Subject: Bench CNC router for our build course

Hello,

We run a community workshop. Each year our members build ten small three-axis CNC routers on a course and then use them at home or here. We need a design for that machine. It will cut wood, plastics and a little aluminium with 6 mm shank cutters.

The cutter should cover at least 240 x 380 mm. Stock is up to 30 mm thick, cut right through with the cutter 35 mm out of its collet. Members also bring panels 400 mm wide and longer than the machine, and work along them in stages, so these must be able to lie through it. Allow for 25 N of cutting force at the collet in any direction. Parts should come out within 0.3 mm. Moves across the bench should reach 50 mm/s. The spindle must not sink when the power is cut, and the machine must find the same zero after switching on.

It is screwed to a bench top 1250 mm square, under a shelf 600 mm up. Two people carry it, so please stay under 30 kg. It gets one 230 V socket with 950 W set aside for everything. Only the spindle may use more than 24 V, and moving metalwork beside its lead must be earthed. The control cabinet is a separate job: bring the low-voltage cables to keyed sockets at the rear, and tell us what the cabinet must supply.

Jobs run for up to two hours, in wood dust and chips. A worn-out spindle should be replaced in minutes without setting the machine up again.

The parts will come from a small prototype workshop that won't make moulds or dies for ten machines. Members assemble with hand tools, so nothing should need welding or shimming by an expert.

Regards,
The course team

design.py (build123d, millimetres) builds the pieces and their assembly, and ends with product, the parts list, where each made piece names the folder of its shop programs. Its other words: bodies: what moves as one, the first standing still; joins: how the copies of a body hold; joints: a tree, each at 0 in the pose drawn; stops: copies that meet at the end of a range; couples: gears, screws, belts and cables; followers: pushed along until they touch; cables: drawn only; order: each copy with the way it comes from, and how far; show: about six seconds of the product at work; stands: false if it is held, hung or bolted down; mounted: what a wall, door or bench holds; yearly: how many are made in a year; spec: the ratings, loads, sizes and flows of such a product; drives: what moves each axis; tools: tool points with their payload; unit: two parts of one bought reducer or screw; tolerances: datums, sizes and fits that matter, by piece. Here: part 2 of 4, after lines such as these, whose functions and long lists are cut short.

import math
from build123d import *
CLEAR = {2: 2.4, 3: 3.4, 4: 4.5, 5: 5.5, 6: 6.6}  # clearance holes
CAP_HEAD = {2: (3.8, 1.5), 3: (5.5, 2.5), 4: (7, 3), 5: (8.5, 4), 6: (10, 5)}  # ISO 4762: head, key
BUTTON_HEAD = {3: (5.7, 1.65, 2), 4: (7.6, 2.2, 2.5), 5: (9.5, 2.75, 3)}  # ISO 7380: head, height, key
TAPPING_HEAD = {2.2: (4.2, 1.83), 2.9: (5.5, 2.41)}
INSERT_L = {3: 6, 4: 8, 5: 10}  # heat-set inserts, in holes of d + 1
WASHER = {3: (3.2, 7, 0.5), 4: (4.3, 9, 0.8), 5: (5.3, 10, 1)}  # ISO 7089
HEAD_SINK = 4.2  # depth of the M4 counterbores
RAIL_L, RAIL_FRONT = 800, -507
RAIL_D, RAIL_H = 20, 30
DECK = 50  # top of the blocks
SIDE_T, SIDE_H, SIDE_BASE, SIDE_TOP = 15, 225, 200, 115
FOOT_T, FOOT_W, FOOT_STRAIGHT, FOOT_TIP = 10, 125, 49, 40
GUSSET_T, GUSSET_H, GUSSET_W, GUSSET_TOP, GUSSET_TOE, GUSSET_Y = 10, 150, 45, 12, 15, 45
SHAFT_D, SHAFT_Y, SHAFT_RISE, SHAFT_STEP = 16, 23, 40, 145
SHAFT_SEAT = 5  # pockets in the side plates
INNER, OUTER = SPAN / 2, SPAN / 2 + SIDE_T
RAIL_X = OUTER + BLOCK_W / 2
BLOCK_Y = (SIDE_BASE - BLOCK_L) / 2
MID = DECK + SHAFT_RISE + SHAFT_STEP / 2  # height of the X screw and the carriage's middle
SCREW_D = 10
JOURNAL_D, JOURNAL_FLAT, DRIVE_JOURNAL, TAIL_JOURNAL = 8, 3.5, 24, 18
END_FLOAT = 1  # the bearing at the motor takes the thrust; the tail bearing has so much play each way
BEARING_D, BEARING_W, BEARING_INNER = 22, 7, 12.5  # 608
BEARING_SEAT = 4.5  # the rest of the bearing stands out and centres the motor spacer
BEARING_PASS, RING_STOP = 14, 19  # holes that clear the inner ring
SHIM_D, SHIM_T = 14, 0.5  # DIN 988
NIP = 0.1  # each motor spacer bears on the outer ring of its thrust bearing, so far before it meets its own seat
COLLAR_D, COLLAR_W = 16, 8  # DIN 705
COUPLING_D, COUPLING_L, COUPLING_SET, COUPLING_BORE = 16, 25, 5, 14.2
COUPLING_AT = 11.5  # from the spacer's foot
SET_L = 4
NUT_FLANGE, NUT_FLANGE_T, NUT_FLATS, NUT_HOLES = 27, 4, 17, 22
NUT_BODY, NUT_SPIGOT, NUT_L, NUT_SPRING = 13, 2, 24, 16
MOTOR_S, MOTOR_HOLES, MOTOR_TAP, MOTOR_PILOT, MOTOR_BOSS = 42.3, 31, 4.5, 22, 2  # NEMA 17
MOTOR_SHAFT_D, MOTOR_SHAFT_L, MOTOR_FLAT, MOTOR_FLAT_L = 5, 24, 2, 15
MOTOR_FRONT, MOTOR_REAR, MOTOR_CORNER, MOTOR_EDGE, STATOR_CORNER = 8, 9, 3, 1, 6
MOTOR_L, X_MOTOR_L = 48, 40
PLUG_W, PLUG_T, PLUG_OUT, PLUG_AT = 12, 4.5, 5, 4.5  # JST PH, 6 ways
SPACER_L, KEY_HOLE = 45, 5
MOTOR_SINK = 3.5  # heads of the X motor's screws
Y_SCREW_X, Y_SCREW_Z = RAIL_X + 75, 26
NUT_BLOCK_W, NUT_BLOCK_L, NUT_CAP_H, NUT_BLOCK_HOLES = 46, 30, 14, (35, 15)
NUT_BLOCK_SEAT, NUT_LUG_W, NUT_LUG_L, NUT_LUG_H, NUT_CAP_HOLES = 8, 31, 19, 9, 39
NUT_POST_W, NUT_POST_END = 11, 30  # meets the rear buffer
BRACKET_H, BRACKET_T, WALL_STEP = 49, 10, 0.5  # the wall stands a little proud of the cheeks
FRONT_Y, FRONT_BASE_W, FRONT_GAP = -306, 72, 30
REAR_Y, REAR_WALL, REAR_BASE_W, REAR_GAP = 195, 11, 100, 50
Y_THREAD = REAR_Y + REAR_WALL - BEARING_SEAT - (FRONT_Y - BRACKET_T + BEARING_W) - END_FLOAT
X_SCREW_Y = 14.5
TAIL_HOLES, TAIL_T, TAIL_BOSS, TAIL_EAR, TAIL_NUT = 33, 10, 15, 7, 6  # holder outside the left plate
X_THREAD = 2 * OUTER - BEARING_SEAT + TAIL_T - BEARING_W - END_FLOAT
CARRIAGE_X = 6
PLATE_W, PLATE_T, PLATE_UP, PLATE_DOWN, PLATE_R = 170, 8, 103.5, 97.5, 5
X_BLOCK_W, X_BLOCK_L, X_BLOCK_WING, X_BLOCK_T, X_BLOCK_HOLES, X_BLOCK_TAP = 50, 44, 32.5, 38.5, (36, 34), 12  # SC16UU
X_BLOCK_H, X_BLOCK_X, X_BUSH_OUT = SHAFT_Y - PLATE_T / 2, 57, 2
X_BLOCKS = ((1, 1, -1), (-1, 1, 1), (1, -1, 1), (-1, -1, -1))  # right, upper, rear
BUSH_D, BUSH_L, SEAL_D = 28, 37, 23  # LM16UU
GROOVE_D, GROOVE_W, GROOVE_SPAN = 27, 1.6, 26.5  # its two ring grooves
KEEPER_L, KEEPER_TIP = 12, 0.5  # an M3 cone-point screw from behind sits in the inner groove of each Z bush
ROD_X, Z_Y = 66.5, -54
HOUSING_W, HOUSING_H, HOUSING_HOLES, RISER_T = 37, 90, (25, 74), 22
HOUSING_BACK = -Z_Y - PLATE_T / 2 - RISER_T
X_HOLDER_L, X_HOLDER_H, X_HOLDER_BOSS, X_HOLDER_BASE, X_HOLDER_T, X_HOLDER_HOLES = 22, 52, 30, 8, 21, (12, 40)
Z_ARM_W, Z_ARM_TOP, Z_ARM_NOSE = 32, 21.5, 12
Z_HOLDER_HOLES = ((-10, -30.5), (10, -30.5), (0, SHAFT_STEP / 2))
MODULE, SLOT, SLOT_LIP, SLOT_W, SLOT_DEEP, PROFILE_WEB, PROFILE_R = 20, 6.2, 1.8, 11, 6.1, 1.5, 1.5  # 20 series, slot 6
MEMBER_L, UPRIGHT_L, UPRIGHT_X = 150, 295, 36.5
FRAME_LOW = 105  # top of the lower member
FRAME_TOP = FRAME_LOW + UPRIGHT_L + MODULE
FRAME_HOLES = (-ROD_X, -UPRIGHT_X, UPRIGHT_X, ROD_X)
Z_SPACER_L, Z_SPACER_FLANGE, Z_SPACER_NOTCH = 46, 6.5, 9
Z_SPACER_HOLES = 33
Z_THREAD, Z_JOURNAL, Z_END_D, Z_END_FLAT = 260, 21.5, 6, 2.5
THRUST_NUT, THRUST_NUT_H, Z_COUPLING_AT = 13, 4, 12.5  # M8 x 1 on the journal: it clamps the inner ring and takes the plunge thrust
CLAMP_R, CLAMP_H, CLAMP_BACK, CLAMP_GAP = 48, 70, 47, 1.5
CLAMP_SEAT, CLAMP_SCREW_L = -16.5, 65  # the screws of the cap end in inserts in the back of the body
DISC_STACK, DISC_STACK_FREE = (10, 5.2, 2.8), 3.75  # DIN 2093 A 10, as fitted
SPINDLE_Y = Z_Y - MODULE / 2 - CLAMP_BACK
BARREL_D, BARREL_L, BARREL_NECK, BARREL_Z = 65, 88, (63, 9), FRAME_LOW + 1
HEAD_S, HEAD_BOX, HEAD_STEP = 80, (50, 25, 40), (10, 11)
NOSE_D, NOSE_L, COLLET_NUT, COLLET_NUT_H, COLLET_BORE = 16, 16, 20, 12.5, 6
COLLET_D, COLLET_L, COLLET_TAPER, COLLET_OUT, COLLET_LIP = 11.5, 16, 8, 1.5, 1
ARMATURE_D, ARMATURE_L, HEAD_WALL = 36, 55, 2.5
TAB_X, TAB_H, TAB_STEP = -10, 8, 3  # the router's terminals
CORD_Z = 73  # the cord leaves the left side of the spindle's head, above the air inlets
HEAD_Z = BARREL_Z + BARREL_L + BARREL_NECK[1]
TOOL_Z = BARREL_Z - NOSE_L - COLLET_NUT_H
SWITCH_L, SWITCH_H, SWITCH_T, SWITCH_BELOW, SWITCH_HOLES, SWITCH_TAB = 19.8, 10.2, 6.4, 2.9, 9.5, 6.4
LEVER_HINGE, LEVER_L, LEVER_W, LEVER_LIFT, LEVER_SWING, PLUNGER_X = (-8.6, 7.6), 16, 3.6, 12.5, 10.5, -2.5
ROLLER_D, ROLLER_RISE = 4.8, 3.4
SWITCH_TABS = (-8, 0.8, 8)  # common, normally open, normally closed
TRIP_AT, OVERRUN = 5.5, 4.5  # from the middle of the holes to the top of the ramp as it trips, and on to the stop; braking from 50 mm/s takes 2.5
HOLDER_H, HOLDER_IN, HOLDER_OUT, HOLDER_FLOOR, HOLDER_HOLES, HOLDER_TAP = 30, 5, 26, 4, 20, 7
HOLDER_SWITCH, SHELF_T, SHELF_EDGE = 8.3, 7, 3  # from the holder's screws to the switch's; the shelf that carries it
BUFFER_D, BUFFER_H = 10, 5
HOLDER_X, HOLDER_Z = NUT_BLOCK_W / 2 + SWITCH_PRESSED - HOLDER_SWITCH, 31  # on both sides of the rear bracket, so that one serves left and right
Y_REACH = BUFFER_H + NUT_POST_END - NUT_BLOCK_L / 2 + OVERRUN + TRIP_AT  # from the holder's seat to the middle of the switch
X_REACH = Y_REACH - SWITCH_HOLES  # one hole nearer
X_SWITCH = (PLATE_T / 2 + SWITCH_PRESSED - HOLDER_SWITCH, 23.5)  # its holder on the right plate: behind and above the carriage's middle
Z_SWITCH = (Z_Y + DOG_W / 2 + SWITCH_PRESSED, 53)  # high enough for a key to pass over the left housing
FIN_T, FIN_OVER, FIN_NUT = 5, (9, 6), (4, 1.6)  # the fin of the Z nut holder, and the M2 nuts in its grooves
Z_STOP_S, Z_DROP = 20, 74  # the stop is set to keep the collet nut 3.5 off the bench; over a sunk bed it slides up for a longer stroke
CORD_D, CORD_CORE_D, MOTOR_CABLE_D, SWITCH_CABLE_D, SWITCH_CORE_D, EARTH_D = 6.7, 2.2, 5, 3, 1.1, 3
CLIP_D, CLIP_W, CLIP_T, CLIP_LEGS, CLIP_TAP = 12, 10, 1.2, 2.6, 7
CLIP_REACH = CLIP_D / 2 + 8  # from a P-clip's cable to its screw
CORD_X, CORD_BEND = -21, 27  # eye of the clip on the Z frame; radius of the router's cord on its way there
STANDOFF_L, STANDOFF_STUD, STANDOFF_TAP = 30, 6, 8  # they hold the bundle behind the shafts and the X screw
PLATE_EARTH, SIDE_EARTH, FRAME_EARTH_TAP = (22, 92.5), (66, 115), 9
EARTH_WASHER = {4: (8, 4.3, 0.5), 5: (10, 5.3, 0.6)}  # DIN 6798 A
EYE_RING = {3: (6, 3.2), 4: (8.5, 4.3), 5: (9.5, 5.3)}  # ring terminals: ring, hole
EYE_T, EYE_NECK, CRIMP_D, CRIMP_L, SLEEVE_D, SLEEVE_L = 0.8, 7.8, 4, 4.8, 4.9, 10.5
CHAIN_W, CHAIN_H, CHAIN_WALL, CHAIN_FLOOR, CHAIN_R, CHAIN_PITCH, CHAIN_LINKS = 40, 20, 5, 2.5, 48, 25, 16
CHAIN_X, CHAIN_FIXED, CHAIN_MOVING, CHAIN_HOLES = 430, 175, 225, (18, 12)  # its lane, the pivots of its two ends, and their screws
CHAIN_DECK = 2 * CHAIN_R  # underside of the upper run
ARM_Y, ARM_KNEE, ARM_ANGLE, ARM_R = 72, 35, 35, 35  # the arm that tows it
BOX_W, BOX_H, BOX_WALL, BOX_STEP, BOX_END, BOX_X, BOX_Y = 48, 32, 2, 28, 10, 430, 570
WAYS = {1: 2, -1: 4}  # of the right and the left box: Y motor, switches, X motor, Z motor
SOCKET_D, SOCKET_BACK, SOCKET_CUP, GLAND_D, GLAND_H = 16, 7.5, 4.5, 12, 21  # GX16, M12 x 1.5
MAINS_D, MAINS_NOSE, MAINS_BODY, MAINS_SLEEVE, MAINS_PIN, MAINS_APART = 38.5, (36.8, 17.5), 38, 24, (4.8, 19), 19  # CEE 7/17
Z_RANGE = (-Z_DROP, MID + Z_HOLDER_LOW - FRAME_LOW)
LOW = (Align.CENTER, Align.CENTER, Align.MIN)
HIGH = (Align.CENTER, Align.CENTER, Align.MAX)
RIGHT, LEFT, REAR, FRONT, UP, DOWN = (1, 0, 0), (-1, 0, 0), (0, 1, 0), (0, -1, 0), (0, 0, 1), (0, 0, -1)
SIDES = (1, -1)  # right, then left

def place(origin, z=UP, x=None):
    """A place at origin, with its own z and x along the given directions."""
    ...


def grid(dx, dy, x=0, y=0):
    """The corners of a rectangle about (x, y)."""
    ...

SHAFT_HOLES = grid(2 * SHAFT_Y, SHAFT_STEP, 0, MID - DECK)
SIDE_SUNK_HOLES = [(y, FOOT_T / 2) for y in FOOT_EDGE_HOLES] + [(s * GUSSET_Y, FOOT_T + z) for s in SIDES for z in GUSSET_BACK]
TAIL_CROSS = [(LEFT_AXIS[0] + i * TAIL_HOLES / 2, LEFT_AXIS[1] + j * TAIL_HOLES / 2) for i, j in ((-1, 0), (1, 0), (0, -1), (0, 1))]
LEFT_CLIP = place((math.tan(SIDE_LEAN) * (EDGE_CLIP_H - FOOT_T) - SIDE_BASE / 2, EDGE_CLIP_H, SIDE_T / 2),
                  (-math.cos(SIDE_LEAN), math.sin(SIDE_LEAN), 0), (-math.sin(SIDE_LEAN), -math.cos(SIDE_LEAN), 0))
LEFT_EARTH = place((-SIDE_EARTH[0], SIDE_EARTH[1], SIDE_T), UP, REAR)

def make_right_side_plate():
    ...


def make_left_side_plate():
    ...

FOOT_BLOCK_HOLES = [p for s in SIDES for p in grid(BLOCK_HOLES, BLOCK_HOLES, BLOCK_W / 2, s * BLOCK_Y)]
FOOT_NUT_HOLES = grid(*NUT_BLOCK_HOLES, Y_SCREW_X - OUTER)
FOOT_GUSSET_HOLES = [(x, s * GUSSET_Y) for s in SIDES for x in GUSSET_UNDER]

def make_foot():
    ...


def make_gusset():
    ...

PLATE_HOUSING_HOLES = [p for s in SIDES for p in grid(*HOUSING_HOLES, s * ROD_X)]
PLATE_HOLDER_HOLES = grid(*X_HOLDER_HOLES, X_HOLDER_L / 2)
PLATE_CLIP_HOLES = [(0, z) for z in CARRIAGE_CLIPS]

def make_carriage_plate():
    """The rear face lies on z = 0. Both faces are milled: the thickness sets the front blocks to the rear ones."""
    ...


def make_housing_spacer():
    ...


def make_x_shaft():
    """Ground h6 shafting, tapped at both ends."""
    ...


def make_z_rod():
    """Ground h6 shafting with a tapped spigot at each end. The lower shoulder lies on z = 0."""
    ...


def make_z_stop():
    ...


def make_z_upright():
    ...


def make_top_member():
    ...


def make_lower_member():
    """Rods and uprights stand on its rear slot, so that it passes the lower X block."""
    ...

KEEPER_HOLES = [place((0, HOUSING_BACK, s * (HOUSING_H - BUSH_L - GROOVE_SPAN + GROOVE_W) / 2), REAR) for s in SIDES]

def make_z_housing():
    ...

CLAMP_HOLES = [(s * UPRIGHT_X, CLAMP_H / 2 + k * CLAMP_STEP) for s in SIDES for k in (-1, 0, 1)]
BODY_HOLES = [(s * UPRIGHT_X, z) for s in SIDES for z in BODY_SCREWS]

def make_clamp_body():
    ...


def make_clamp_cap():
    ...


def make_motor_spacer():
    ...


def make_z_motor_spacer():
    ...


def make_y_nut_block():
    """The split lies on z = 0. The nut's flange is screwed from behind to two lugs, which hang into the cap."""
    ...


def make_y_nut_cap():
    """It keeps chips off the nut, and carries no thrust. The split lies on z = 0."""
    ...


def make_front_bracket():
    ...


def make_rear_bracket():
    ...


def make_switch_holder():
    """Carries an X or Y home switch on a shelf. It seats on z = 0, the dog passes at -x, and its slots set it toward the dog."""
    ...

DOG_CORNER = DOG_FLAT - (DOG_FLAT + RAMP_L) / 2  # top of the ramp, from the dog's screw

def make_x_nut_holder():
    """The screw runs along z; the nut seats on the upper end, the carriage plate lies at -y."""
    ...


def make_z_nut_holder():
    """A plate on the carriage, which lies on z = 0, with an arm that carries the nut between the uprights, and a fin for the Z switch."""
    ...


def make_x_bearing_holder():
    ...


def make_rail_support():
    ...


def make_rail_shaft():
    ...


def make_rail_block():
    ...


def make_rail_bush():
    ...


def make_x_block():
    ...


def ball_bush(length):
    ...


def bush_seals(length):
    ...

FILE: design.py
def make_z_bush():
    with BuildPart() as bush:
        add(ball_bush(BUSH_L))
        with Locations(*[(0, 0, s * (GROOVE_SPAN - GROOVE_W) / 2) for s in SIDES]):
            add(ring(BUSH_D + 1, GROOVE_D, GROOVE_W, -GROOVE_W / 2), mode=Mode.SUBTRACT)
    return bush.part


# ================================================================ bought drive parts
def lead_screw(thread):
    """The shoulder at the motor's end lies on z = 0. Flats for the set screws face +x."""
    with BuildPart() as screw:
        Cylinder(SCREW_D / 2, thread, align=HIGH)
        with Locations((0, 0, -thread - TAIL_JOURNAL)):
            Cylinder(JOURNAL_D / 2, TAIL_JOURNAL + thread + DRIVE_JOURNAL, align=LOW)
        chamfer([screw.edges().sort_by(Axis.Z)[-1], screw.faces().sort_by(Axis.Z)[0].outer_wire().edge()], 0.4)
        with Locations((JOURNAL_FLAT, 0, BEARING_W + 1)):
            Box(2, JOURNAL_D, DRIVE_JOURNAL, align=(Align.MIN, Align.CENTER, Align.MIN), mode=Mode.SUBTRACT)
        with Locations((JOURNAL_FLAT, 0, -thread - BEARING_W - 2 * END_FLOAT)):
            Box(2, JOURNAL_D, TAIL_JOURNAL, align=(Align.MIN, Align.CENTER, Align.MAX), mode=Mode.SUBTRACT)
    return screw.part


def make_z_lead_screw():
    """Its shoulder lies on z = 0. Above it are the journal, the thread for the thrust nut, and the end for the coupling with its flat at +x."""
    with BuildPart() as screw:
        Cylinder(SCREW_D / 2, Z_THREAD, align=HIGH)
        Cylinder(JOURNAL_D / 2, Z_COUPLING_AT, align=LOW)
        Cylinder(Z_END_D / 2, Z_JOURNAL, align=LOW)
        chamfer([screw.edges().sort_by(Axis.Z)[k] for k in (0, -1)], 0.4)
        with Locations((Z_END_FLAT, 0, Z_COUPLING_AT + 1)):
            Box(2, Z_END_D, Z_JOURNAL, align=(Align.MIN, Align.CENTER, Align.MIN), mode=Mode.SUBTRACT)
    return screw.part


def make_lead_nut():
    """Flanged nut and its sprung second half, keyed to each other. The flange seats on z = 0."""
    with BuildPart() as nut:
        with BuildSketch():
            Circle(NUT_FLANGE / 2)
            Rectangle(NUT_FLANGE, NUT_FLATS, mode=Mode.INTERSECT)
            with GridLocations(NUT_HOLES, 0, 2, 1):
                Circle(3.2 / 2, mode=Mode.SUBTRACT)
        extrude(amount=NUT_FLANGE_T)
        with Locations((0, 0, -NUT_SPIGOT)):
            Cylinder(NUT_BODY / 2, NUT_SPIGOT + NUT_L, align=LOW)
        with Locations((0, 0, NUT_L)):
            Cylinder(NUT_SPRING / 2, 3, align=HIGH)
        with Locations(*[(0, s * (2 + NUT_BODY / 2), NUT_L / 2 + 2) for s in SIDES]):
            Box(NUT_BODY, NUT_BODY, 1, mode=Mode.SUBTRACT)  # the gap between the halves, bridged by their dogs
        Hole(SCREW_D / 2 + 0.05)
    return nut.part


def ring(outside, bore, width, z=0):
    with BuildPart() as part:
        with BuildSketch(Plane.XY.offset(z)):
            Circle(outside / 2)
            Circle(bore / 2, mode=Mode.SUBTRACT)
        extrude(amount=width)
    return part.part


def make_bearing_outer_ring():
    with BuildPart() as outer:
        add(ring(BEARING_D, BEARING_INNER + 0.2, BEARING_W))
        chamfer(outer.edges().filter_by(GeomType.CIRCLE).group_by(SortBy.RADIUS)[-1], 0.3)
        with Locations(place((0, 0, BEARING_W)), place((0, 0, 0), DOWN)):
            Hole(RING_STOP / 2 - 0.3, 0.3)  # the shields lie a little low
    return outer.part


def make_collar():
    with BuildPart() as collar:
        add(ring(COLLAR_D, JOURNAL_D + 0.02, COLLAR_W))
        chamfer(collar.edges().filter_by(GeomType.CIRCLE).group_by(SortBy.RADIUS)[-1], 0.5)
        with Locations(place((COLLAR_D / 2, 0, COLLAR_W / 2), RIGHT)):
            Hole(4 / 2, COLLAR_D / 2)
    return collar.part


def rigid_coupling(bore, depth):
    with BuildPart() as coupling:
        add(ring(COUPLING_D, MOTOR_SHAFT_D + 0.02, COUPLING_L))
        chamfer(coupling.edges().filter_by(GeomType.CIRCLE).group_by(SortBy.RADIUS)[-1], 0.5)
        Cylinder(bore / 2 + 0.01, depth, align=LOW, mode=Mode.SUBTRACT)
        with Locations(*[place((COUPLING_D / 2, 0, z), RIGHT) for z in (COUPLING_SET, COUPLING_L - COUPLING_SET)]):
            Hole(4 / 2, COUPLING_D / 2)
    return coupling.part


def motor_caps(length):
    """The flange lies on z = 0, the shaft points to +z, the plug to -y."""
    with BuildPart() as caps:
        Box(MOTOR_S, MOTOR_S, MOTOR_FRONT, align=HIGH)
        with Locations((0, 0, -length)):
            Box(MOTOR_S, MOTOR_S, MOTOR_REAR, align=LOW)
        chamfer(caps.edges().filter_by(Axis.Z), MOTOR_CORNER)
        chamfer(caps.edges().group_by(Axis.Z)[0], MOTOR_EDGE)
        Cylinder(MOTOR_PILOT / 2, MOTOR_BOSS, align=LOW)
        Hole(MOTOR_SHAFT_D / 2 + 0.05)
        with GridLocations(MOTOR_HOLES, MOTOR_HOLES, 2, 2):
            Hole(3 / 2, MOTOR_TAP)
        with Locations(place((0, 0, -length), DOWN)):
            CounterBoreHole(9 / 2, 19 / 2, 0.6, 3)
        with Locations(place((0, -MOTOR_S / 2, PLUG_AT - length), FRONT)):
            Box(PLUG_W, PLUG_T, 4, align=HIGH, mode=Mode.SUBTRACT)
    return caps.part


def motor_stator(length):
    with BuildPart() as stator:
        with Locations((0, 0, -MOTOR_FRONT)):
            Box(MOTOR_S, MOTOR_S, length - MOTOR_FRONT - MOTOR_REAR, align=HIGH)
        chamfer(stator.edges().filter_by(Axis.Z), STATOR_CORNER)
        Hole(26.2 / 2)
    return stator.part


def motor_rotor(length):
    with BuildPart() as rotor:
        with Locations((0, 0, 2 - length)):
            Cylinder(MOTOR_SHAFT_D / 2, length - 2 + MOTOR_SHAFT_L, align=LOW)
        chamfer(rotor.edges().filter_by(GeomType.CIRCLE), 0.3)
        with Locations((0, 0, -MOTOR_FRONT - 0.5)):
            Cylinder(26 / 2, length - MOTOR_FRONT - MOTOR_REAR - 1, align=HIGH)
        with Locations((MOTOR_FLAT, 0, MOTOR_SHAFT_L)):
            Box(1, MOTOR_SHAFT_D, MOTOR_FLAT_L, align=(Align.MIN, Align.CENTER, Align.MAX), mode=Mode.SUBTRACT)
    return rotor.part


def motor_plug(length):
    with BuildPart() as plug:
        with Locations(place((0, -MOTOR_S / 2 - PLUG_OUT, PLUG_AT - length), FRONT)):
            Box(PLUG_W, PLUG_T, PLUG_OUT + 4, align=HIGH)
    return plug.part


def make_spindle_barrel():
    with BuildPart() as barrel:
        Cylinder(BARREL_D / 2, BARREL_L, align=LOW)
        chamfer(barrel.edges().filter_by(GeomType.CIRCLE), 1)
        with Locations((0, 0, BARREL_L)):
            Cylinder(BARREL_NECK[0] / 2, BARREL_NECK[1], align=LOW)
        Cylinder(NOSE_D / 2 + 0.05, BARREL_L, align=LOW, mode=Mode.SUBTRACT)
        with Locations((0, 0, BARREL_L / 2)):
            Cylinder(ARMATURE_D / 2 + 0.5, ARMATURE_L + 2, mode=Mode.SUBTRACT)
        with PolarLocations(24, 8):
            Cylinder(3, 10, align=LOW, mode=Mode.SUBTRACT)  # outlets of the cooling air
    return barrel.part


def make_spindle_head():
    w, out, h = HEAD_BOX
    with BuildPart() as head:
        Box(HEAD_S, HEAD_S, HEAD_S, align=LOW)
        with Locations((0, -HEAD_S / 2, (HEAD_S - h) / 2)):
            Box(w, out, h, align=(Align.CENTER, Align.MAX, Align.MIN))
            Box(w, *HEAD_STEP, align=(Align.CENTER, Align.MAX, Align.MAX))
        with Locations(place((-HEAD_S / 2, 0, HEAD_S / 2 + 8), LEFT)):
            with GridLocations(0, 7, 1, 6):
                Box(50, 3, 3, align=HIGH, mode=Mode.SUBTRACT)  # inlets of the cooling air
            with Locations((-14, 33)):
                Cylinder(9, 3, align=LOW)  # speed dial
            with Locations((14, 33)):
                Box(19, 13, 3, align=LOW)  # rocker switch
        with Locations((0, 0, HEAD_S / 2)):
            Box(*[HEAD_S - 2 * HEAD_WALL] * 3, mode=Mode.SUBTRACT)
        Cylinder(BARREL_NECK[0] / 2 - 3, HEAD_WALL, align=LOW, mode=Mode.SUBTRACT)
        with Locations(place((-HEAD_S / 2, 0, CORD_Z), LEFT)):
            Cylinder(5.5, 3, align=LOW)  # grip of the cable
            Cylinder(CORD_D / 2, 10, mode=Mode.SUBTRACT)
    return head.part


def make_spindle_terminals():
    """Live and neutral: 4.8 mm tabs inside the router's head."""
    with BuildPart() as tabs:
        with GridLocations(0, TAB_STEP, 1, 2):
            Box(4.8, 0.8, TAB_H, align=LOW)
    return tabs.part


def collet_cone():
    """The outside of the collet, from its face at z = 0 up."""
    tip = COLLET_D / 2 - (COLLET_L - COLLET_OUT) * math.tan(math.radians(COLLET_TAPER))
    with BuildPart(mode=Mode.PRIVATE) as cone:
        with BuildSketch(Plane.XZ):
            Polygon((0, 0), (COLLET_D / 2, 0), (COLLET_D / 2, COLLET_OUT), (tip, COLLET_L), (0, COLLET_L), align=None)
        revolve(axis=Axis.Z)
    return cone.part


def make_collet():
    with BuildPart() as collet:
        add(collet_cone())
        Hole(COLLET_BORE / 2)
        with PolarLocations(COLLET_D / 2, 3):
            Box(COLLET_D - 2, 0.4, COLLET_L - 3, align=LOW, mode=Mode.SUBTRACT)
    return collet.part


NOSE_END = COLLET_LIP + COLLET_OUT - NOSE_L - COLLET_NUT_H


def make_spindle_rotor():
    with BuildPart() as rotor:
        with Locations((0, 0, NOSE_END)):
            Cylinder(NOSE_D / 2, BARREL_L - NOSE_END - 1, align=LOW)
            Cylinder(COLLET_BORE / 2 + 0.8, COLLET_L + 6, align=LOW, mode=Mode.SUBTRACT)
        with Locations((0, 0, NOSE_END - COLLET_OUT)):
            add(collet_cone(), mode=Mode.SUBTRACT)
        with Locations((0, 0, BARREL_L / 2)):
            Cylinder(ARMATURE_D / 2, ARMATURE_L)
        with Locations(*[(s * 8, 0, -6) for s in SIDES]):
            Box(3, NOSE_D, 6, mode=Mode.SUBTRACT)  # spanner flats
    return rotor.part


def hexagon(flats, height, bore):
    """A nut's body on z = 0, with chamfered corners."""
    with BuildPart() as nut:
        Cylinder(0.578 * flats, height, align=LOW)
        chamfer(nut.edges().filter_by(GeomType.CIRCLE), min(0.07 * flats, 0.3 * height))
        with BuildSketch():
            RegularPolygon(flats / 2, 6, major_radius=False)
        extrude(amount=height, mode=Mode.INTERSECT)
        Hole(bore / 2)
    return nut.part


def make_collet_nut():
    with BuildPart() as nut:
        add(hexagon(COLLET_NUT, COLLET_NUT_H, COLLET_BORE + 2))
        with Locations((0, 0, COLLET_NUT_H)):
            Hole(NOSE_D / 2, COLLET_NUT_H - COLLET_LIP)
    return nut.part


# ================================================================ bought electrics
def make_switch_case():
    top = SWITCH_H - SWITCH_BELOW
    with BuildPart() as case:
        with Locations((0, top - SWITCH_H / 2)):
            Box(SWITCH_L, SWITCH_H, SWITCH_T, align=LOW)
        chamfer(case.edges().filter_by(Axis.Z), 0.4)
        with GridLocations(SWITCH_HOLES, 0, 2, 1):
            Hole(2.35 / 2)
        with Locations((PLUNGER_X, top - 1.4, SWITCH_T / 2)):
            Box(2.9, 2.8, 2.1, mode=Mode.SUBTRACT)  # the plunger's guide
        with Locations((*LEVER_HINGE, SWITCH_T / 2)):
            Cylinder(0.65, LEVER_W + 0.2, mode=Mode.SUBTRACT)
    return case.part


def make_switch_lever():
    under = (PLUNGER_X - LEVER_HINGE[0]) * math.tan(math.radians(LEVER_LIFT)) + LEVER_HINGE[1] - 0.1
    foot = SWITCH_H - SWITCH_BELOW - 1
    with BuildPart() as lever:
        with Locations(Location((*LEVER_HINGE, SWITCH_T / 2), (0, 0, LEVER_LIFT))):
            Cylinder(0.6, LEVER_W)
            Box(LEVER_L, 0.3, LEVER_W, align=(Align.MIN, Align.CENTER, Align.CENTER))
            with Locations(*[(LEVER_L, -0.15, s * (LEVER_W - 0.3) / 2) for s in SIDES]):
                Box(2, ROLLER_RISE + 0.9, 0.3, align=(Align.CENTER, Align.MIN, Align.CENTER))  # ears
            with Locations((LEVER_L, ROLLER_RISE)):
                Cylinder(ROLLER_D / 2, LEVER_W - 0.6)
        with Locations(place((PLUNGER_X, foot, SWITCH_T / 2), REAR)):
            Cylinder(1, under - foot, align=LOW)
    return lever.part


def make_switch_terminals():
    with BuildPart() as tabs:
        with Locations(*[(x, -SWITCH_BELOW - SWITCH_TAB / 2, SWITCH_T / 2) for x in SWITCH_TABS]):
            Box(0.5, SWITCH_TAB, 3.2)
    return tabs.part


def make_switch_tab_sleeves():
    """Heat-shrink over the three tabs keeps chips off them."""
    with BuildPart() as sleeves:
        with Locations(*[(x, -SWITCH_BELOW - SWITCH_TAB / 2, SWITCH_T / 2) for x in SWITCH_TABS]):
            Box(1.5, SWITCH_TAB, 4.2)
        add(make_switch_terminals(), mode=Mode.SUBTRACT)
    return sleeves.part


def make_socket_shell():
    """The flange bears on the inside of the wall, z = 0."""
    with BuildPart() as shell:
        add(ring(SOCKET_D, 13.2, SOCKET_BACK + 11.5, -SOCKET_BACK))
        add(ring(19, 13.2, 2.5, -2.5))
        with Locations((0, 6.6, 0)):
            Box(2.2, 1.2, 12, align=LOW, mode=Mode.SUBTRACT)  # slot for the plug's key
    return shell.part


def socket_insert(pins):
    with BuildPart() as insert:
        with Locations((0, 0, -SOCKET_BACK)):
            Cylinder(13.2 / 2, SOCKET_BACK + 1, align=LOW)
        with BuildSketch(Plane.XY.offset(-SOCKET_BACK - SOCKET_CUP)):
            with PolarLocations(3.8, pins, start_angle=90 + 180 / pins):
                Circle(0.75)
        extrude(amount=21.5)
    return insert.part


def make_gland():
    with BuildPart() as gland:
        with BuildSketch(Plane.XZ):  # thread, neck and dome
            with BuildLine():
                Polyline((4.5, GLAND_H), (0, GLAND_H), (0, -7), (GLAND_D / 2, -7), (GLAND_D / 2, 10), (7, 10), (7, 16))
                RadiusArc((7, 16), (4.5, GLAND_H), -6.5)
            make_face()
        revolve(axis=Axis.Z)
        for z, height in ((0, 5), (6, 7.5)):
            with BuildSketch(Plane.XY.offset(z)):
                RegularPolygon(15 / 2, 6, major_radius=False)
            extrude(amount=height)
        Hole(7 / 2)
    return gland.part


def make_mains_plug():
    """The face that meets the socket lies on z = 0, the cord leaves along +z."""
    nose, deep = MAINS_NOSE
    with BuildPart() as plug:
        with BuildSketch():
            Circle(nose / 2)
            with GridLocations(nose, 0, 2, 1):
                Rectangle(5, 5.4, mode=Mode.SUBTRACT)  # grooves for the socket's ribs
            with GridLocations(0, 34, 1, 2):
                Rectangle(7.5, 20, mode=Mode.SUBTRACT)  # channels for its earth clips
        extrude(amount=deep)
        with Locations((0, 0, deep)):
            Cylinder(MAINS_D / 2, 4, align=LOW)
        with Locations((0, 0, deep + 4)):
            Cone(MAINS_D / 2, 9, MAINS_BODY - deep - 4, align=LOW)
        with Locations((0, 0, MAINS_BODY)):
            Cone(6.5, 5, MAINS_SLEEVE, align=LOW)
        with Locations((0, 0, MAINS_BODY + MAINS_SLEEVE)):
            Hole(CORD_D / 2, 12)
    return plug.part


def make_mains_plug_pins():
    with BuildPart() as pins:
        with GridLocations(MAINS_APART, 0, 2, 1):
            Cylinder(MAINS_PIN[0] / 2, MAINS_PIN[1], align=HIGH)
        fillet(pins.edges().group_by(Axis.Z)[0], 1.7)
    return pins.part


def make_chain_end():
    """End link of the drag chain: its floor lies on z = 0, its pivot over the origin. The cables are tied to the comb at -y."""
    with BuildPart() as link:
        Box(CHAIN_W, CHAIN_PITCH, CHAIN_H, align=(Align.CENTER, Align.MAX, Align.MIN))
        with Locations(place((0, 0, CHAIN_H / 2), RIGHT)):
            Cylinder(CHAIN_H / 2, CHAIN_W)
            Hole(6 / 2)
        with Locations((0, 0, CHAIN_FLOOR)):
            Box(CHAIN_W - 2 * CHAIN_WALL, 2 * CHAIN_PITCH, CHAIN_H, align=LOW, mode=Mode.SUBTRACT)
        with Locations((0, -CHAIN_HOLES[1], CHAIN_FLOOR)):
            with GridLocations(CHAIN_HOLES[0], 0, 2, 1):
                Hole(CLEAR[4] / 2, CHAIN_FLOOR)
        with Locations((0, -CHAIN_PITCH)):
            with GridLocations(8, 0, 4, 1):
                Box(2.5, 12, CHAIN_FLOOR, align=LOW, mode=Mode.SUBTRACT)
    return link.part


def earth_terminal(d):
    """The ring lies on z = 0, the wire leaves along +x."""
    outside, hole = EYE_RING[d]
    with BuildPart() as terminal:
        with BuildSketch():
            Circle(outside / 2)
            Rectangle(EYE_NECK - 0.2, 0.85 * CRIMP_D, align=(Align.MIN, Align.CENTER))
            Circle(hole / 2, mode=Mode.SUBTRACT)
        extrude(amount=EYE_T)
        with Locations(place((EYE_NECK - 0.8, 0, CRIMP_D / 2), RIGHT)):
            add(ring(CRIMP_D, CRIMP_D - 2 * EYE_T, CRIMP_L))
    return terminal.part


def make_earth_terminal_sleeve():
    with BuildPart() as sleeve:
        with Locations(place((EYE_NECK, 0, CRIMP_D / 2), RIGHT)):
            add(ring(SLEEVE_D, CRIMP_D + 0.06, SLEEVE_L))
        fillet(sleeve.edges().filter_by(GeomType.CIRCLE).group_by(Axis.X)[-1].sort_by(SortBy.RADIUS)[-1], 0.2)
    return sleeve.part


def make_bundle_clip():
    """A P-clip: the screw stands at the origin, the cables run along y at -x."""
    r, b, x = (CLIP_D + CLIP_T) / 2, 1 + CLIP_T / 2, -CLIP_REACH
    centre, upper = r + CLIP_T / 2, CLIP_LEGS - CLIP_T / 2
    fall = math.asin((centre - upper - b) / (r + b))
    knee, deg = x + (r + b) * math.cos(fall), math.degrees(fall)
    with BuildPart() as clip:
        with BuildLine(Plane.XZ) as path:
            Line((5, CLIP_T / 2), (x, CLIP_T / 2))
            CenterArc((x, centre), r, -90, -270 - deg)
            CenterArc((knee, upper + b), b, 180 - deg, 90 + deg)
            Line((knee, upper), (5, upper))
        with BuildSketch(Plane(origin=(5, 0, CLIP_T / 2), x_dir=REAR, z_dir=LEFT)):
            Rectangle(CLIP_W, CLIP_T)
        sweep(path=path.line)
        Cylinder(4.4 / 2, 10, mode=Mode.SUBTRACT)
        fillet(clip.edges().filter_by(Axis.Z).group_by(Axis.X)[-1], 4)
    return clip.part


# ================================================================ fasteners
def shank(d, length):
    with BuildPart() as part:
        Cylinder(d / 2, length, align=HIGH)
        chamfer(part.edges().sort_by(Axis.Z)[0], 0.1 * d)
    return part.part


def key_socket(key, top, depth):
    with BuildPart(mode=Mode.PRIVATE) as socket:
        with BuildSketch(Plane.XY.offset(top)):
            RegularPolygon(key / 2, 6, major_radius=False)
        extrude(amount=-depth)
    return socket.part


def cap_screw(d, length):
    head, key = CAP_HEAD[d]
    with BuildPart() as screw:
        Cylinder(head / 2, d, align=LOW)
        chamfer(screw.edges().sort_by(Axis.Z)[-1], 0.08 * d)
        add(shank(d, length))
        add(key_socket(key, d, 0.55 * d), mode=Mode.SUBTRACT)
    return screw.part


def dome(head, height):
    with BuildPart() as part:
        with BuildSketch(Plane.XZ):
            with BuildLine():
                Polyline((0.22 * head, height), (0, height), (0, 0), (head / 2, 0), (head / 2, 0.2 * height))
                RadiusArc((head / 2, 0.2 * height), (0.22 * head, height), -0.55 * head)
            make_face()
        revolve(axis=Axis.Z)
    return part.part


def button_screw(d, length):
    head, height, key = BUTTON_HEAD[d]
    with BuildPart() as screw:
        add(dome(head, height))
        add(shank(d, length))
        add(key_socket(key, height, 0.6 * height), mode=Mode.SUBTRACT)
    return screw.part


def tapping_screw(d, length):
    head, height = TAPPING_HEAD[d]
    with BuildPart() as screw:
        Cylinder(head / 2, height, align=LOW)
        fillet(screw.edges().sort_by(Axis.Z)[-1], 0.45 * height)
        Cylinder(d / 2, length - 0.8 * d, align=HIGH)
        with Locations((0, 0, -length)):
            Cone(0.1 * d, d / 2, 0.8 * d, align=LOW)
        with Locations((0, 0, height)):
            for turn in (0, 90):
                Box(0.5 * head, 0.12 * head, 0.55 * height, rotation=(0, 0, turn), align=HIGH, mode=Mode.SUBTRACT)
    return screw.part


def make_set_screw():
    with BuildPart() as screw:
        add(shank(4, SET_L))
        add(key_socket(2, 0, 1.56), mode=Mode.SUBTRACT)
    return screw.part


def make_bush_keeper():
    with BuildPart() as screw:
        Cylinder(3 / 2, KEEPER_L, align=HIGH)
        chamfer(screw.edges().sort_by(Axis.Z)[0], (3 - KEEPER_TIP) / 2)
        add(key_socket(1.5, 0, 2), mode=Mode.SUBTRACT)
    return screw.part


def insert(d):
    return ring(d + 1, d, INSERT_L[d], -INSERT_L[d])


def washer(d):
    bore, outside, thick = WASHER[d]
    return ring(outside, bore, thick)


def hammer_nut(d):
    """Its shoulders bear on z = 0; the slot runs along x."""
    with BuildPart() as nut:
        with BuildSketch(Plane.YZ):
            Polygon((-5, 0), (-5, -1.6), (-3.5, -3.1), (3.5, -3.1), (5, -1.6), (5, 0), (2.9, 0), (2.9, 1.3), (-2.9, 1.3), (-2.9, 0), align=None)
        extrude(amount=2.9, both=True)
        Hole(d / 2)
    return nut.part


def make_lock_nut():
    with BuildPart() as nut:
        add(hexagon(7, 3.2, 4))
        with Locations((0, 0, 3.2)):
            Cone(3.3, 2.8, 1.8, align=LOW)  # holds the nylon ring
        Hole(4 / 2)
    return nut.part


def make_standoff():
    with BuildPart() as standoff:
        with BuildSketch():
            RegularPolygon(7 / 2, 6, major_radius=False)
        extrude(amount=STANDOFF_L)
        add(shank(4, STANDOFF_STUD))
        with Locations((0, 0, STANDOFF_L)):
            Hole(4 / 2, STANDOFF_TAP)
    return standoff.part


def make_buffer():
    with BuildPart() as buffer:
        Cone(0.42 * BUFFER_D, BUFFER_D / 2, BUFFER_H, align=HIGH)
    return buffer.part


# ================================================================ where things stand
def at(base, *xyz, flip=False):
    """A place in another's coordinates; flipped, its z points the other way."""
    return base * place(xyz, DOWN if flip else UP)


SIDE_PLACES = [place((s * INNER, 0, DECK), (s, 0, 0), (0, s, 0)) for s in SIDES]
FOOT_PLACES = [place((s * OUTER, 0, DECK), UP, (s, 0, 0)) for s in SIDES]
RAIL_PLACES = [place((s * RAIL_X, RAIL_FRONT + RAIL_L / 2, 0)) for s in SIDES]
RAIL_BLOCK_PLACES = [place((s * RAIL_X, k * BLOCK_Y, RAIL_H)) for s in SIDES for k in (1, -1)]
NUT_BLOCK_PLACES = [place((s * Y_SCREW_X, 0, Y_SCREW_Z)) for s in SIDES]
PLATE = place((CARRIAGE_X, PLATE_T / 2, MID), FRONT)
X_BLOCK_PLACES = [place((CARRIAGE_X + i * X_BLOCK_X, k * PLATE_T / 2, MID + j * SHAFT_STEP / 2), (0, k, 0), UP) for i, j, k in X_BLOCKS]
X_BUSH_PLACES = [p * place((0, 0, X_BLOCK_H), REAR) for p in X_BLOCK_PLACES]
HOUSING_PLACES = [place((CARRIAGE_X + s * ROD_X, Z_Y, MID)) for s in SIDES]
Z_BUSH_PLACES = [at(p, 0, 0, k * (HOUSING_H - BUSH_L) / 2) for p in HOUSING_PLACES for k in (1, -1)]
KEEPER_PLACES = [p * hole for p in HOUSING_PLACES for hole in KEEPER_HOLES]
Z_TOP = place((CARRIAGE_X, Z_Y, FRAME_TOP))
CLAMP = place((CARRIAGE_X, SPINDLE_Y, FRAME_LOW))
BARREL = place((CARRIAGE_X, SPINDLE_Y, BARREL_Z))

# Drives, in the order Y right, Y left, X, Z: z points from the spacer's foot to the motor, x to the set screws.
DRIVES = [*[place((s * Y_SCREW_X, REAR_Y + REAR_WALL, Y_SCREW_Z), REAR, UP) for s in SIDES], place((OUTER, X_SCREW_Y, MID), RIGHT, REAR)]
Z_DRIVE = place((CARRIAGE_X, Z_Y, FRAME_TOP), UP, REAR)
TAILS = [*[place((s * Y_SCREW_X, FRONT_Y - BRACKET_T, Y_SCREW_Z), FRONT, UP) for s in SIDES], place((-OUTER - TAIL_T, X_SCREW_Y, MID), LEFT, REAR)]
BEARING_PLACES = [at(p, 0, 0, -BEARING_SEAT) for p in DRIVES] + [Z_DRIVE] + [at(p, 0, 0, -BEARING_W) for p in TAILS]
SHIM_PLACES = [at(p, 0, 0, BEARING_W) for p in BEARING_PLACES[:4]]
COLLAR_PLACES = [at(p, 0, 0, SHIM_T) for p in SHIM_PLACES[:3]] + [at(p, 0, 0, END_FLOAT) for p in TAILS]
COUPLING_PLACES = [at(p, 0, 0, COUPLING_AT) for p in DRIVES] + [at(Z_DRIVE, 0, 0, Z_COUPLING_AT)]
ROTOR_PLACES = [at(p, 0, 0, SPACER_L, flip=True) for p in DRIVES] + [at(Z_DRIVE, 0, 0, Z_SPACER_L, flip=True)]
MOTOR_PLACES = [*[place((s * Y_SCREW_X, REAR_Y + REAR_WALL + SPACER_L, Y_SCREW_Z), FRONT, (0, 0, s)) for s in SIDES], at(Z_TOP, 0, 0, Z_SPACER_L, flip=True)]
X_MOTOR = place((OUTER + SPACER_L, X_SCREW_Y, MID), LEFT, FRONT)
X_HOLDER = place((CARRIAGE_X, X_SCREW_Y, MID), RIGHT, DOWN)
NUT_SEATS = [at(X_HOLDER, 0, 0, X_HOLDER_L), place((CARRIAGE_X, Z_Y, MID + Z_ARM_TOP)),  # X, Z, Y right, Y left
             *[p * place((0, NUT_BLOCK_SEAT, 0), REAR) for p in NUT_BLOCK_PLACES]]
CAP_SEATS = [CLAMP * place((x, CLAMP_SEAT, z), FRONT) for x, z in CLAMP_HOLES]

# Home switches, in the order Y right, Y left, X, Z. X homes to the right, Y to the rear and Z upward.
HOLDER_PLACES = [*[place((s * (Y_SCREW_X + HOLDER_X), REAR_Y, HOLDER_Z), FRONT, (s, 0, 0)) for s in SIDES], place((INNER, X_SWITCH[0], MID + X_SWITCH[1]), LEFT, REAR)]
SWITCH_PLACES = [*[p * place((HOLDER_SWITCH, -SWITCH_T / 2, reach), REAR, DOWN) for p, reach in zip(HOLDER_PLACES, (Y_REACH, Y_REACH, X_REACH))],
                 place((CARRIAGE_X - Z_ARM_W / 2 - SWITCH_T, Z_SWITCH[0], MID + Z_SWITCH[1]), RIGHT, UP)]
Z_DOG = place((CARRIAGE_X - UPRIGHT_X + MODULE / 2, Z_Y, MID + Z_SWITCH[1] + TRIP_AT + OVERRUN - Z_RANGE[1] - DOG_CORNER), RIGHT, UP)
Z_STOP = place((CARRIAGE_X + UPRIGHT_X, Z_Y + MODULE / 2, MID + (SHAFT_STEP + X_BLOCK_W + Z_STOP_S) / 2 + Z_DROP + BUFFER_H), REAR, UP)
Y_BUFFER_PLACES = [*[place((s * (Y_SCREW_X + 16), FRONT_Y, Y_SCREW_Z + 12), FRONT) for s in SIDES],
                   *[place((s * Y_SCREW_X, REAR_Y, DECK - NUT_POST_W / 2 - 1), REAR) for s in SIDES]]
X_BUFFER_PLACES = [place((x, -PLATE_T / 2 - RISER_T / 2, MID + HOUSING_H / 4), RIGHT) for x in (INNER, CARRIAGE_X - PLATE_W / 2)]

STANDOFF_PLACES = [at(PLATE, *p, 0, flip=True) for p in PLATE_CLIP_HOLES]

CLIP_PLACES = [*[at(p, 0, 0, STANDOFF_L) for p in STANDOFF_PLACES], SIDE_PLACES[1] * LEFT_CLIP,  # carriage, gantry, Z frame
               place((CARRIAGE_X + CORD_X - CLIP_REACH, Z_Y + MODULE, FRAME_TOP - MODULE / 2), REAR, LEFT)]
FRAME_STUD = place((CARRIAGE_X - MEMBER_L / 2, Z_Y + MODULE / 2, FRAME_TOP - MODULE / 2), LEFT, REAR)
FRAME_EARTH = at(FRAME_STUD, 0, 0, EARTH_WASHER[5][2])
FRAME_EYE_PLACES = [FRAME_EARTH, at(FRAME_EARTH, 0, 0, EYE_T) * Rot(Z=-90)]  # the second ring, with its wire upward, is for the Z motor
MOTOR_EARTH = at(Z_TOP, -MOTOR_HOLES / 2, MOTOR_HOLES / 2, Z_SPACER_L - Z_SPACER_FLANGE, flip=True) * Rot(Z=180)  # under the flange of the Z motor's spacer
EARTH_STUDS = [PLATE * place((*PLATE_EARTH, 0), DOWN, REAR), SIDE_PLACES[1] * LEFT_EARTH]  # carriage, gantry
EARTH_PLACES = [at(p, 0, 0, EARTH_WASHER[4][2]) for p in EARTH_STUDS]
EARTH_PLACES += [at(p, 0, 0, EYE_T) * Rot(Z=turn) for p, turn in zip(EARTH_PLACES, (-45, 180))]  # each stud has a second ring
EARTH_PLACES += [place((-BOX_X - 100, BOX_Y - 70, (SLEEVE_D - CRIMP_D) / 2), UP, FRONT)]  # for the cabinet's earth bar
MAINS = place((-BOX_X - 135, BOX_Y - 30, MAINS_D / 2), FRONT)
ARM = place((-OUTER, ARM_Y, CHAIN_DECK))
CHAIN_ENDS = [place((-CHAIN_X, CHAIN_MOVING, CHAIN_DECK)), place((-CHAIN_X, CHAIN_FIXED, 0))]
BOX_PLACES = [place((s * (BOX_X + (WAYS[s] - 1) * BOX_STEP / 2), BOX_Y, 0), UP, FRONT) for s in SIDES]
GLAND_PLACES = [place((s * (BOX_X + k * BOX_STEP), BOX_Y - BOX_W / 2, BOX_H / 2), FRONT) for s in SIDES for k in range(WAYS[s])]
SOCKET_PLACES = [at(p, 0, 0, BOX_WALL - BOX_W, flip=True) for p in GLAND_PLACES]
MOTOR_SOCKETS, SWITCH_SOCKETS = ([SOCKET_PLACES[k] for k in ks] for ks in ((0, 4, 2, 5), (1, 3)))

if __name__ == "__main__":
    foot, gusset, x_shaft, z_rod, upright = make_foot(), make_gusset(), make_x_shaft(), make_z_rod(), make_z_upright()
    riser, housing, spacer, switch_holder = make_housing_spacer(), make_z_housing(), make_motor_spacer(), make_switch_holder()
    nut_block, nut_cap, front_bracket, rear_bracket = make_y_nut_block(), make_y_nut_cap(), make_front_bracket(), make_rear_bracket()
    support, rail_shaft, rail_block, rail_bush, x_block = make_rail_support(), make_rail_shaft(), make_rail_block(), make_rail_bush(), make_x_block()
    x_bush, x_seals = ball_bush(X_BLOCK_L + 2 * X_BUSH_OUT), bush_seals(X_BLOCK_L + 2 * X_BUSH_OUT)
    z_bush, z_seals, keeper = make_z_bush(), bush_seals(BUSH_L), make_bush_keeper()
    y_screw, nut, nut_spring = lead_screw(Y_THREAD), make_lead_nut(), ring(NUT_SPRING, NUT_BODY + 0.8, NUT_L - NUT_FLANGE_T - 3, NUT_FLANGE_T)
    outer_ring, inner_ring, shim = make_bearing_outer_ring(), ring(BEARING_INNER, JOURNAL_D, BEARING_W), ring(SHIM_D, JOURNAL_D + 0.06, SHIM_T)
    collar, coupling, set_screw, buffer = make_collar(), rigid_coupling(JOURNAL_D, COUPLING_BORE), make_set_screw(), make_buffer()
    caps, stator, rotor, plug = motor_caps(MOTOR_L), motor_stator(MOTOR_L), motor_rotor(MOTOR_L), motor_plug(MOTOR_L)
    case, lever, terminals, tab_sleeves, bundle_clip = make_switch_case(), make_switch_lever(), make_switch_terminals(), make_switch_tab_sleeves(), make_bundle_clip()
    shell, four_pins, six_pins, socket_nut = make_socket_shell(), socket_insert(4), socket_insert(6), hexagon(18, 2, SOCKET_D)
    gland, gland_nut, standoff, chain_end = make_gland(), hexagon(18, 5, GLAND_D), make_standoff(), make_chain_end()
    eye, frame_eye, sleeve, toothed_washer = earth_terminal(4), earth_terminal(5), make_earth_terminal_sleeve(), ring(*EARTH_WASHER[4])
    m2x12, m3x10, m3x60, m4x12, m4x16, m4x20, m4x25 = (cap_screw(*size) for size in ((2, 12), (3, 10), (3, 60), (4, 12), (4, 16), (4, 20), (4, 25)))
    m5x16, m5x25, m5x40, m5x65, m6x20 = (cap_screw(*size) for size in ((5, 16), (5, 25), (5, 40), (5, CLAMP_SCREW_L), (6, 20)))
    b3x10, b4x8, b4x30, b5x8, b5x25, b5x30 = (button_screw(*size) for size in ((3, 10), (4, 8), (4, 30), (5, 8), (5, 25), (5, 30)))
    t22, t29, t29x22, insert3, insert4, insert5 = tapping_screw(2.2, 13), tapping_screw(2.9, 13), tapping_screw(2.9, 22), insert(3), insert(4), insert(5)
    washer3, washer4, washer5 = washer(3), washer(4), washer(5)
    disc_stack = ring(*DISC_STACK)
    lock_nut, nut2, slot_nut4, slot_nut5 = make_lock_nut(), hexagon(*FIN_NUT, 2), hammer_nut(4), hammer_nut(5)
    square, pair = grid(MOTOR_HOLES, MOTOR_HOLES), [s / 2 for s in SIDES]

    assembly = Compound(children=[
        # base
        *[p * support for p in RAIL_PLACES],  # Rail support
        *[p * rail_shaft for p in RAIL_PLACES],  # Rail shaft
        *[place((s * Y_SCREW_X, FRONT_Y, 0), UP, LEFT) * front_bracket for s in SIDES],  # Front bracket
        *[place((s * Y_SCREW_X, REAR_Y, 0)) * rear_bracket for s in SIDES],  # Rear bracket
        # gantry
        *[p * rail_block for p in RAIL_BLOCK_PLACES],  # Rail block
        *[p * rail_bush for p in RAIL_BLOCK_PLACES],  # Rail block bush
        SIDE_PLACES[0] * make_right_side_plate(),  # Right side plate-1
        SIDE_PLACES[1] * make_left_side_plate(),  # Left side plate-1
        *[p * foot for p in FOOT_PLACES],  # Foot
        *[p * place((0, s * GUSSET_Y + GUSSET_T / 2, FOOT_T), FRONT) * gusset for p in FOOT_PLACES for s in SIDES],  # Gusset
        *[at(p, *q, HEAD_SINK, flip=True) * m4x20 for p in SIDE_PLACES for q in SIDE_SUNK_HOLES],  # Side screw
        *[at(p, *q, HEAD_SINK, flip=True) * m4x16 for p in FOOT_PLACES for q in FOOT_GUSSET_HOLES],  # Gusset screw
        *[at(p, *q, FOOT_T) * m6x20 for p in FOOT_PLACES for q in FOOT_BLOCK_HOLES],  # Rail block screw
        *[p * nut_block for p in NUT_BLOCK_PLACES],  # Y nut block
        *[p * nut_cap for p in NUT_BLOCK_PLACES],  # Y nut cap
        *[at(p, k * NUT_CAP_HOLES, 0, -NUT_CAP_H, flip=True) * t29x22 for p in NUT_BLOCK_PLACES for k in pair],  # Nut cap screw
        *[at(p, *q, 0) * insert4 for p in FOOT_PLACES for q in FOOT_NUT_HOLES],  # Nut block insert
        *[at(p, *q, FOOT_T - HEAD_SINK) * m4x12 for p in FOOT_PLACES for q in FOOT_NUT_HOLES],  # Nut block screw
        *[at(SIDE_PLACES[0], *q, SHAFT_SEAT, flip=True) * x_shaft for q in SHAFT_HOLES],  # X shaft
        *[at(p, *q, SIDE_T) * m6x20 for p in SIDE_PLACES for q in SHAFT_HOLES],  # Shaft screw
        at(TAILS[2], 0, 0, -TAIL_T) * make_x_bearing_holder(),  # X bearing holder-1
        *[at(SIDE_PLACES[1], *q, 0, flip=True) * m4x25 for q in TAIL_CROSS[:2]],  # Bearing holder screw
        *[at(SIDE_PLACES[1], *q, SIDE_T + TAIL_T - TAIL_NUT) * Rot(Z=30) * lock_nut for q in TAIL_CROSS[:2]],  # Bearing holder nut
        # carriage
        PLATE * make_carriage_plate(),  # Carriage plate-1
        *[p * x_block for p in X_BLOCK_PLACES],  # X block
        *[p * x_bush for p in X_BUSH_PLACES],  # X block bush
        *[p * x_seals for p in X_BUSH_PLACES],  # X block seals
        *[at(p, *q, -PLATE_T, flip=True) * m5x16 for p in X_BLOCK_PLACES for q in grid(*X_BLOCK_HOLES)],  # X block screw
        *[at(PLATE, s * ROD_X, 0, PLATE_T) * riser for s in SIDES],  # Housing spacer
        *[p * housing for p in HOUSING_PLACES],  # Z housing
        *[p * z_bush for p in Z_BUSH_PLACES],  # Z bush
        *[p * z_seals for p in Z_BUSH_PLACES],  # Z bush seals
        *[p * insert3 for p in KEEPER_PLACES],  # Keeper insert
        *[at(p, 0, 0, GROOVE_D / 2 + KEEPER_L - HOUSING_BACK) * keeper for p in KEEPER_PLACES],  # Bush keeper screw
        *[at(PLATE, *q, PLATE_T + RISER_T, flip=True) * insert5 for q in PLATE_HOUSING_HOLES],  # Housing insert
        *[at(PLATE, *q, 0, flip=True) * m5x40 for q in PLATE_HOUSING_HOLES],  # Housing screw
        X_HOLDER * make_x_nut_holder(),  # X nut holder-1
        *[at(PLATE, *q, -X_HOLDER_BASE, flip=True) * washer4 for q in PLATE_HOLDER_HOLES],  # X holder washer
        *[at(PLATE, *q, -X_HOLDER_BASE - WASHER[4][2], flip=True) * m4x16 for q in PLATE_HOLDER_HOLES],  # X holder screw
        at(PLATE, 0, 0, PLATE_T) * make_z_nut_holder(),  # Z nut holder-1
        *[at(PLATE, *q, PLATE_T, flip=True) * insert4 for q in Z_HOLDER_HOLES],  # Z holder insert
        *[at(PLATE, *q, 0, flip=True) * m4x16 for q in Z_HOLDER_HOLES],  # Z holder screw
        *[at(p, k * NUT_HOLES, 0, 0) * insert3 for p in NUT_SEATS for k in pair],  # Nut insert
        *[at(p, k * NUT_HOLES, 0, NUT_FLANGE_T) * m3x10 for p in NUT_SEATS for k in pair],  # Nut screw
        # Z frame and spindle
        at(Z_TOP, 0, 0, -MODULE / 2) * make_top_member(),  # Top member-1
        place((CARRIAGE_X, Z_Y - MODULE / 2, FRAME_LOW - MODULE / 2)) * make_lower_member(),  # Lower member-1
        *[place((CARRIAGE_X + s * UPRIGHT_X, Z_Y, FRAME_LOW)) * upright for s in SIDES],  # Z upright
        *[place((CARRIAGE_X + s * ROD_X, Z_Y, FRAME_LOW)) * z_rod for s in SIDES],  # Z rod
        *[at(Z_TOP, x, 0, 0) * b5x30 for x in FRAME_HOLES],  # Top frame screw
        *[place((CARRIAGE_X + x, Z_Y, FRAME_LOW - MODULE + SLOT_DEEP), DOWN) * b5x25 for x in FRAME_HOLES],  # Lower frame screw
        Z_TOP * make_z_motor_spacer(),  # Z motor spacer-1
        *[at(Z_TOP, k * Z_SPACER_HOLES, 0, NIP, flip=True) * insert4 for k in pair],  # Z spacer insert
        *[at(Z_TOP, k * Z_SPACER_HOLES, 0, -MODULE, flip=True) * b4x30 for k in pair],  # Z spacer screw
        CLAMP * make_clamp_body(),  # Clamp body-1
        CLAMP * make_clamp_cap(),  # Clamp cap-1
        *[CLAMP * place((x, CLAMP_BACK, z), REAR) * insert5 for x, z in CLAMP_HOLES + BODY_HOLES],  # Clamp insert
        *[CLAMP * place((x, CLAMP_BACK + MODULE - SLOT_DEEP, z), REAR) * b5x25 for x, z in BODY_HOLES],  # Clamp body screw
        *[p * washer5 for p in CAP_SEATS],  # Clamp washer
        *[at(p, 0, 0, WASHER[5][2]) * disc_stack for p in CAP_SEATS],  # Clamp disc springs
        *[at(p, 0, 0, WASHER[5][2] + DISC_STACK[2]) * m5x65 for p in CAP_SEATS],  # Clamp screw
        BARREL * make_spindle_barrel(),  # Spindle barrel-1
        place((CARRIAGE_X, SPINDLE_Y, HEAD_Z)) * make_spindle_head(),  # Spindle head-1
        place((CARRIAGE_X + TAB_X, SPINDLE_Y, HEAD_Z)) * make_spindle_terminals(),  # Spindle terminals-1
        BARREL * make_spindle_rotor(),  # Spindle rotor-1
        place((CARRIAGE_X, SPINDLE_Y, TOOL_Z + COLLET_LIP)) * make_collet(),  # Collet-1
        Location((CARRIAGE_X, SPINDLE_Y, TOOL_Z), (0, 0, 38)) * make_collet_nut(),  # Collet nut-1
        # screw drives
        *[p * y_screw for p in BEARING_PLACES[:2]],  # Y lead screw
        *[p * nut for p in NUT_SEATS[2:]],  # Y lead nut
        *[p * nut_spring for p in NUT_SEATS[2:]],  # Y nut spring
        BEARING_PLACES[2] * lead_screw(X_THREAD),  # X lead screw-1
        NUT_SEATS[0] * nut,  # X lead nut-1
        NUT_SEATS[0] * nut_spring,  # X nut spring-1
        Z_DRIVE * make_z_lead_screw(),  # Z lead screw-1
        NUT_SEATS[1] * nut,  # Z lead nut-1
        NUT_SEATS[1] * nut_spring,  # Z nut spring-1
        *[p * outer_ring for p in BEARING_PLACES],  # Bearing outer ring
        *[p * inner_ring for p in BEARING_PLACES],  # Bearing inner ring
        *[p * shim for p in SHIM_PLACES],  # Shim
        at(SHIM_PLACES[3], 0, 0, SHIM_T) * hexagon(THRUST_NUT, THRUST_NUT_H, JOURNAL_D),  # Z thrust nut-1
        *[p * collar for p in COLLAR_PLACES],  # Collar
        *[p * place((JOURNAL_FLAT + SET_L, 0, COLLAR_W / 2), RIGHT) * set_screw for p in COLLAR_PLACES],  # Collar set screw
        *[p * coupling for p in COUPLING_PLACES[:3]],  # Coupling
        COUPLING_PLACES[3] * rigid_coupling(Z_END_D, Z_JOURNAL - Z_COUPLING_AT + 0.2),  # Z coupling-1
        *[p * place((flat + SET_L, 0, COUPLING_SET), RIGHT) * set_screw for p, flat in zip(COUPLING_PLACES, [JOURNAL_FLAT] * 3 + [Z_END_FLAT])],  # Journal set screw
        *[p * place((MOTOR_FLAT + SET_L, 0, COUPLING_L - COUPLING_SET), RIGHT) * set_screw for p in COUPLING_PLACES],  # Motor set screw
        *[p * spacer for p in DRIVES],  # Motor spacer
        *[p * caps for p in MOTOR_PLACES],  # Motor caps
        *[p * stator for p in MOTOR_PLACES],  # Motor stator
        *[p * plug for p in MOTOR_PLACES],  # Motor plug
        *[ROTOR_PLACES[k] * rotor for k in (0, 1, 3)],  # Motor rotor
        X_MOTOR * motor_caps(X_MOTOR_L),  # X motor caps-1
        X_MOTOR * motor_stator(X_MOTOR_L),  # X motor stator-1
        X_MOTOR * motor_plug(X_MOTOR_L),  # X motor plug-1
        ROTOR_PLACES[2] * motor_rotor(X_MOTOR_L),  # X motor rotor-1
        *[at(p, *q, -REAR_WALL, flip=True) * washer3 for p in DRIVES[:2] for q in square],  # Y motor washer
        *[at(p, *q, -REAR_WALL - WASHER[3][2], flip=True) * m3x60 for p in DRIVES[:2] for q in square],  # Y motor screw
        *[at(DRIVES[2], *q, MOTOR_SINK - SIDE_T, flip=True) * m3x60 for q in square],  # X motor screw
        *[at(Z_TOP, *q, Z_SPACER_L - Z_SPACER_FLANGE, flip=True) * m3x10 for q in square[:1] + square[2:]],  # Z motor screw
        # stops and switches
        *[p * buffer for p in Y_BUFFER_PLACES],  # Y buffer
        *[p * buffer for p in X_BUFFER_PLACES],  # X buffer
        Z_STOP * make_z_stop(),  # Z stop-1
        Z_STOP * place((-Z_STOP_S / 2, BUFFER_D / 2 - 0.5, Z_STOP_S - BUFFER_D / 2 - 1), RIGHT) * buffer,  # Z buffer-1
        at(Z_STOP, 0, 0, Z_STOP_S) * m5x25,  # Z stop screw-1
        at(Z_STOP, 0, 0, -SLOT_LIP) * slot_nut5,  # Z stop slot nut-1
        *[p * switch_holder for p in HOLDER_PLACES],  # Switch holder
        *[at(p, 0, k * HOLDER_HOLES, HOLDER_FLOOR) * washer3 for p in HOLDER_PLACES for k in pair],  # Switch holder washer
        *[at(p, 0, k * HOLDER_HOLES, HOLDER_FLOOR + WASHER[3][2]) * t29 for p in HOLDER_PLACES[:2] for k in pair],  # Switch holder screw
        *[at(HOLDER_PLACES[2], 0, k * HOLDER_HOLES, HOLDER_FLOOR + WASHER[3][2]) * b3x10 for k in pair],  # X switch holder screw
        *[p * case for p in SWITCH_PLACES],  # Home switch
        *[p * lever for p in SWITCH_PLACES],  # Home switch lever
        *[p * terminals for p in SWITCH_PLACES],  # Home switch terminals
        *[p * tab_sleeves for p in SWITCH_PLACES],  # Tab sleeves
        *[at(p, k * SWITCH_HOLES, 0, SWITCH_T) * t22 for p in SWITCH_PLACES[:3] for k in pair],  # Switch screw
        *[at(SWITCH_PLACES[3], k * SWITCH_HOLES, 0, 0, flip=True) * m2x12 for k in pair],  # Z switch screw
        *[at(SWITCH_PLACES[3], k * SWITCH_HOLES, 0, SWITCH_T + FIN_T - FIN_NUT[1]) * Rot(Z=90) * nut2 for k in pair],  # Z switch nut
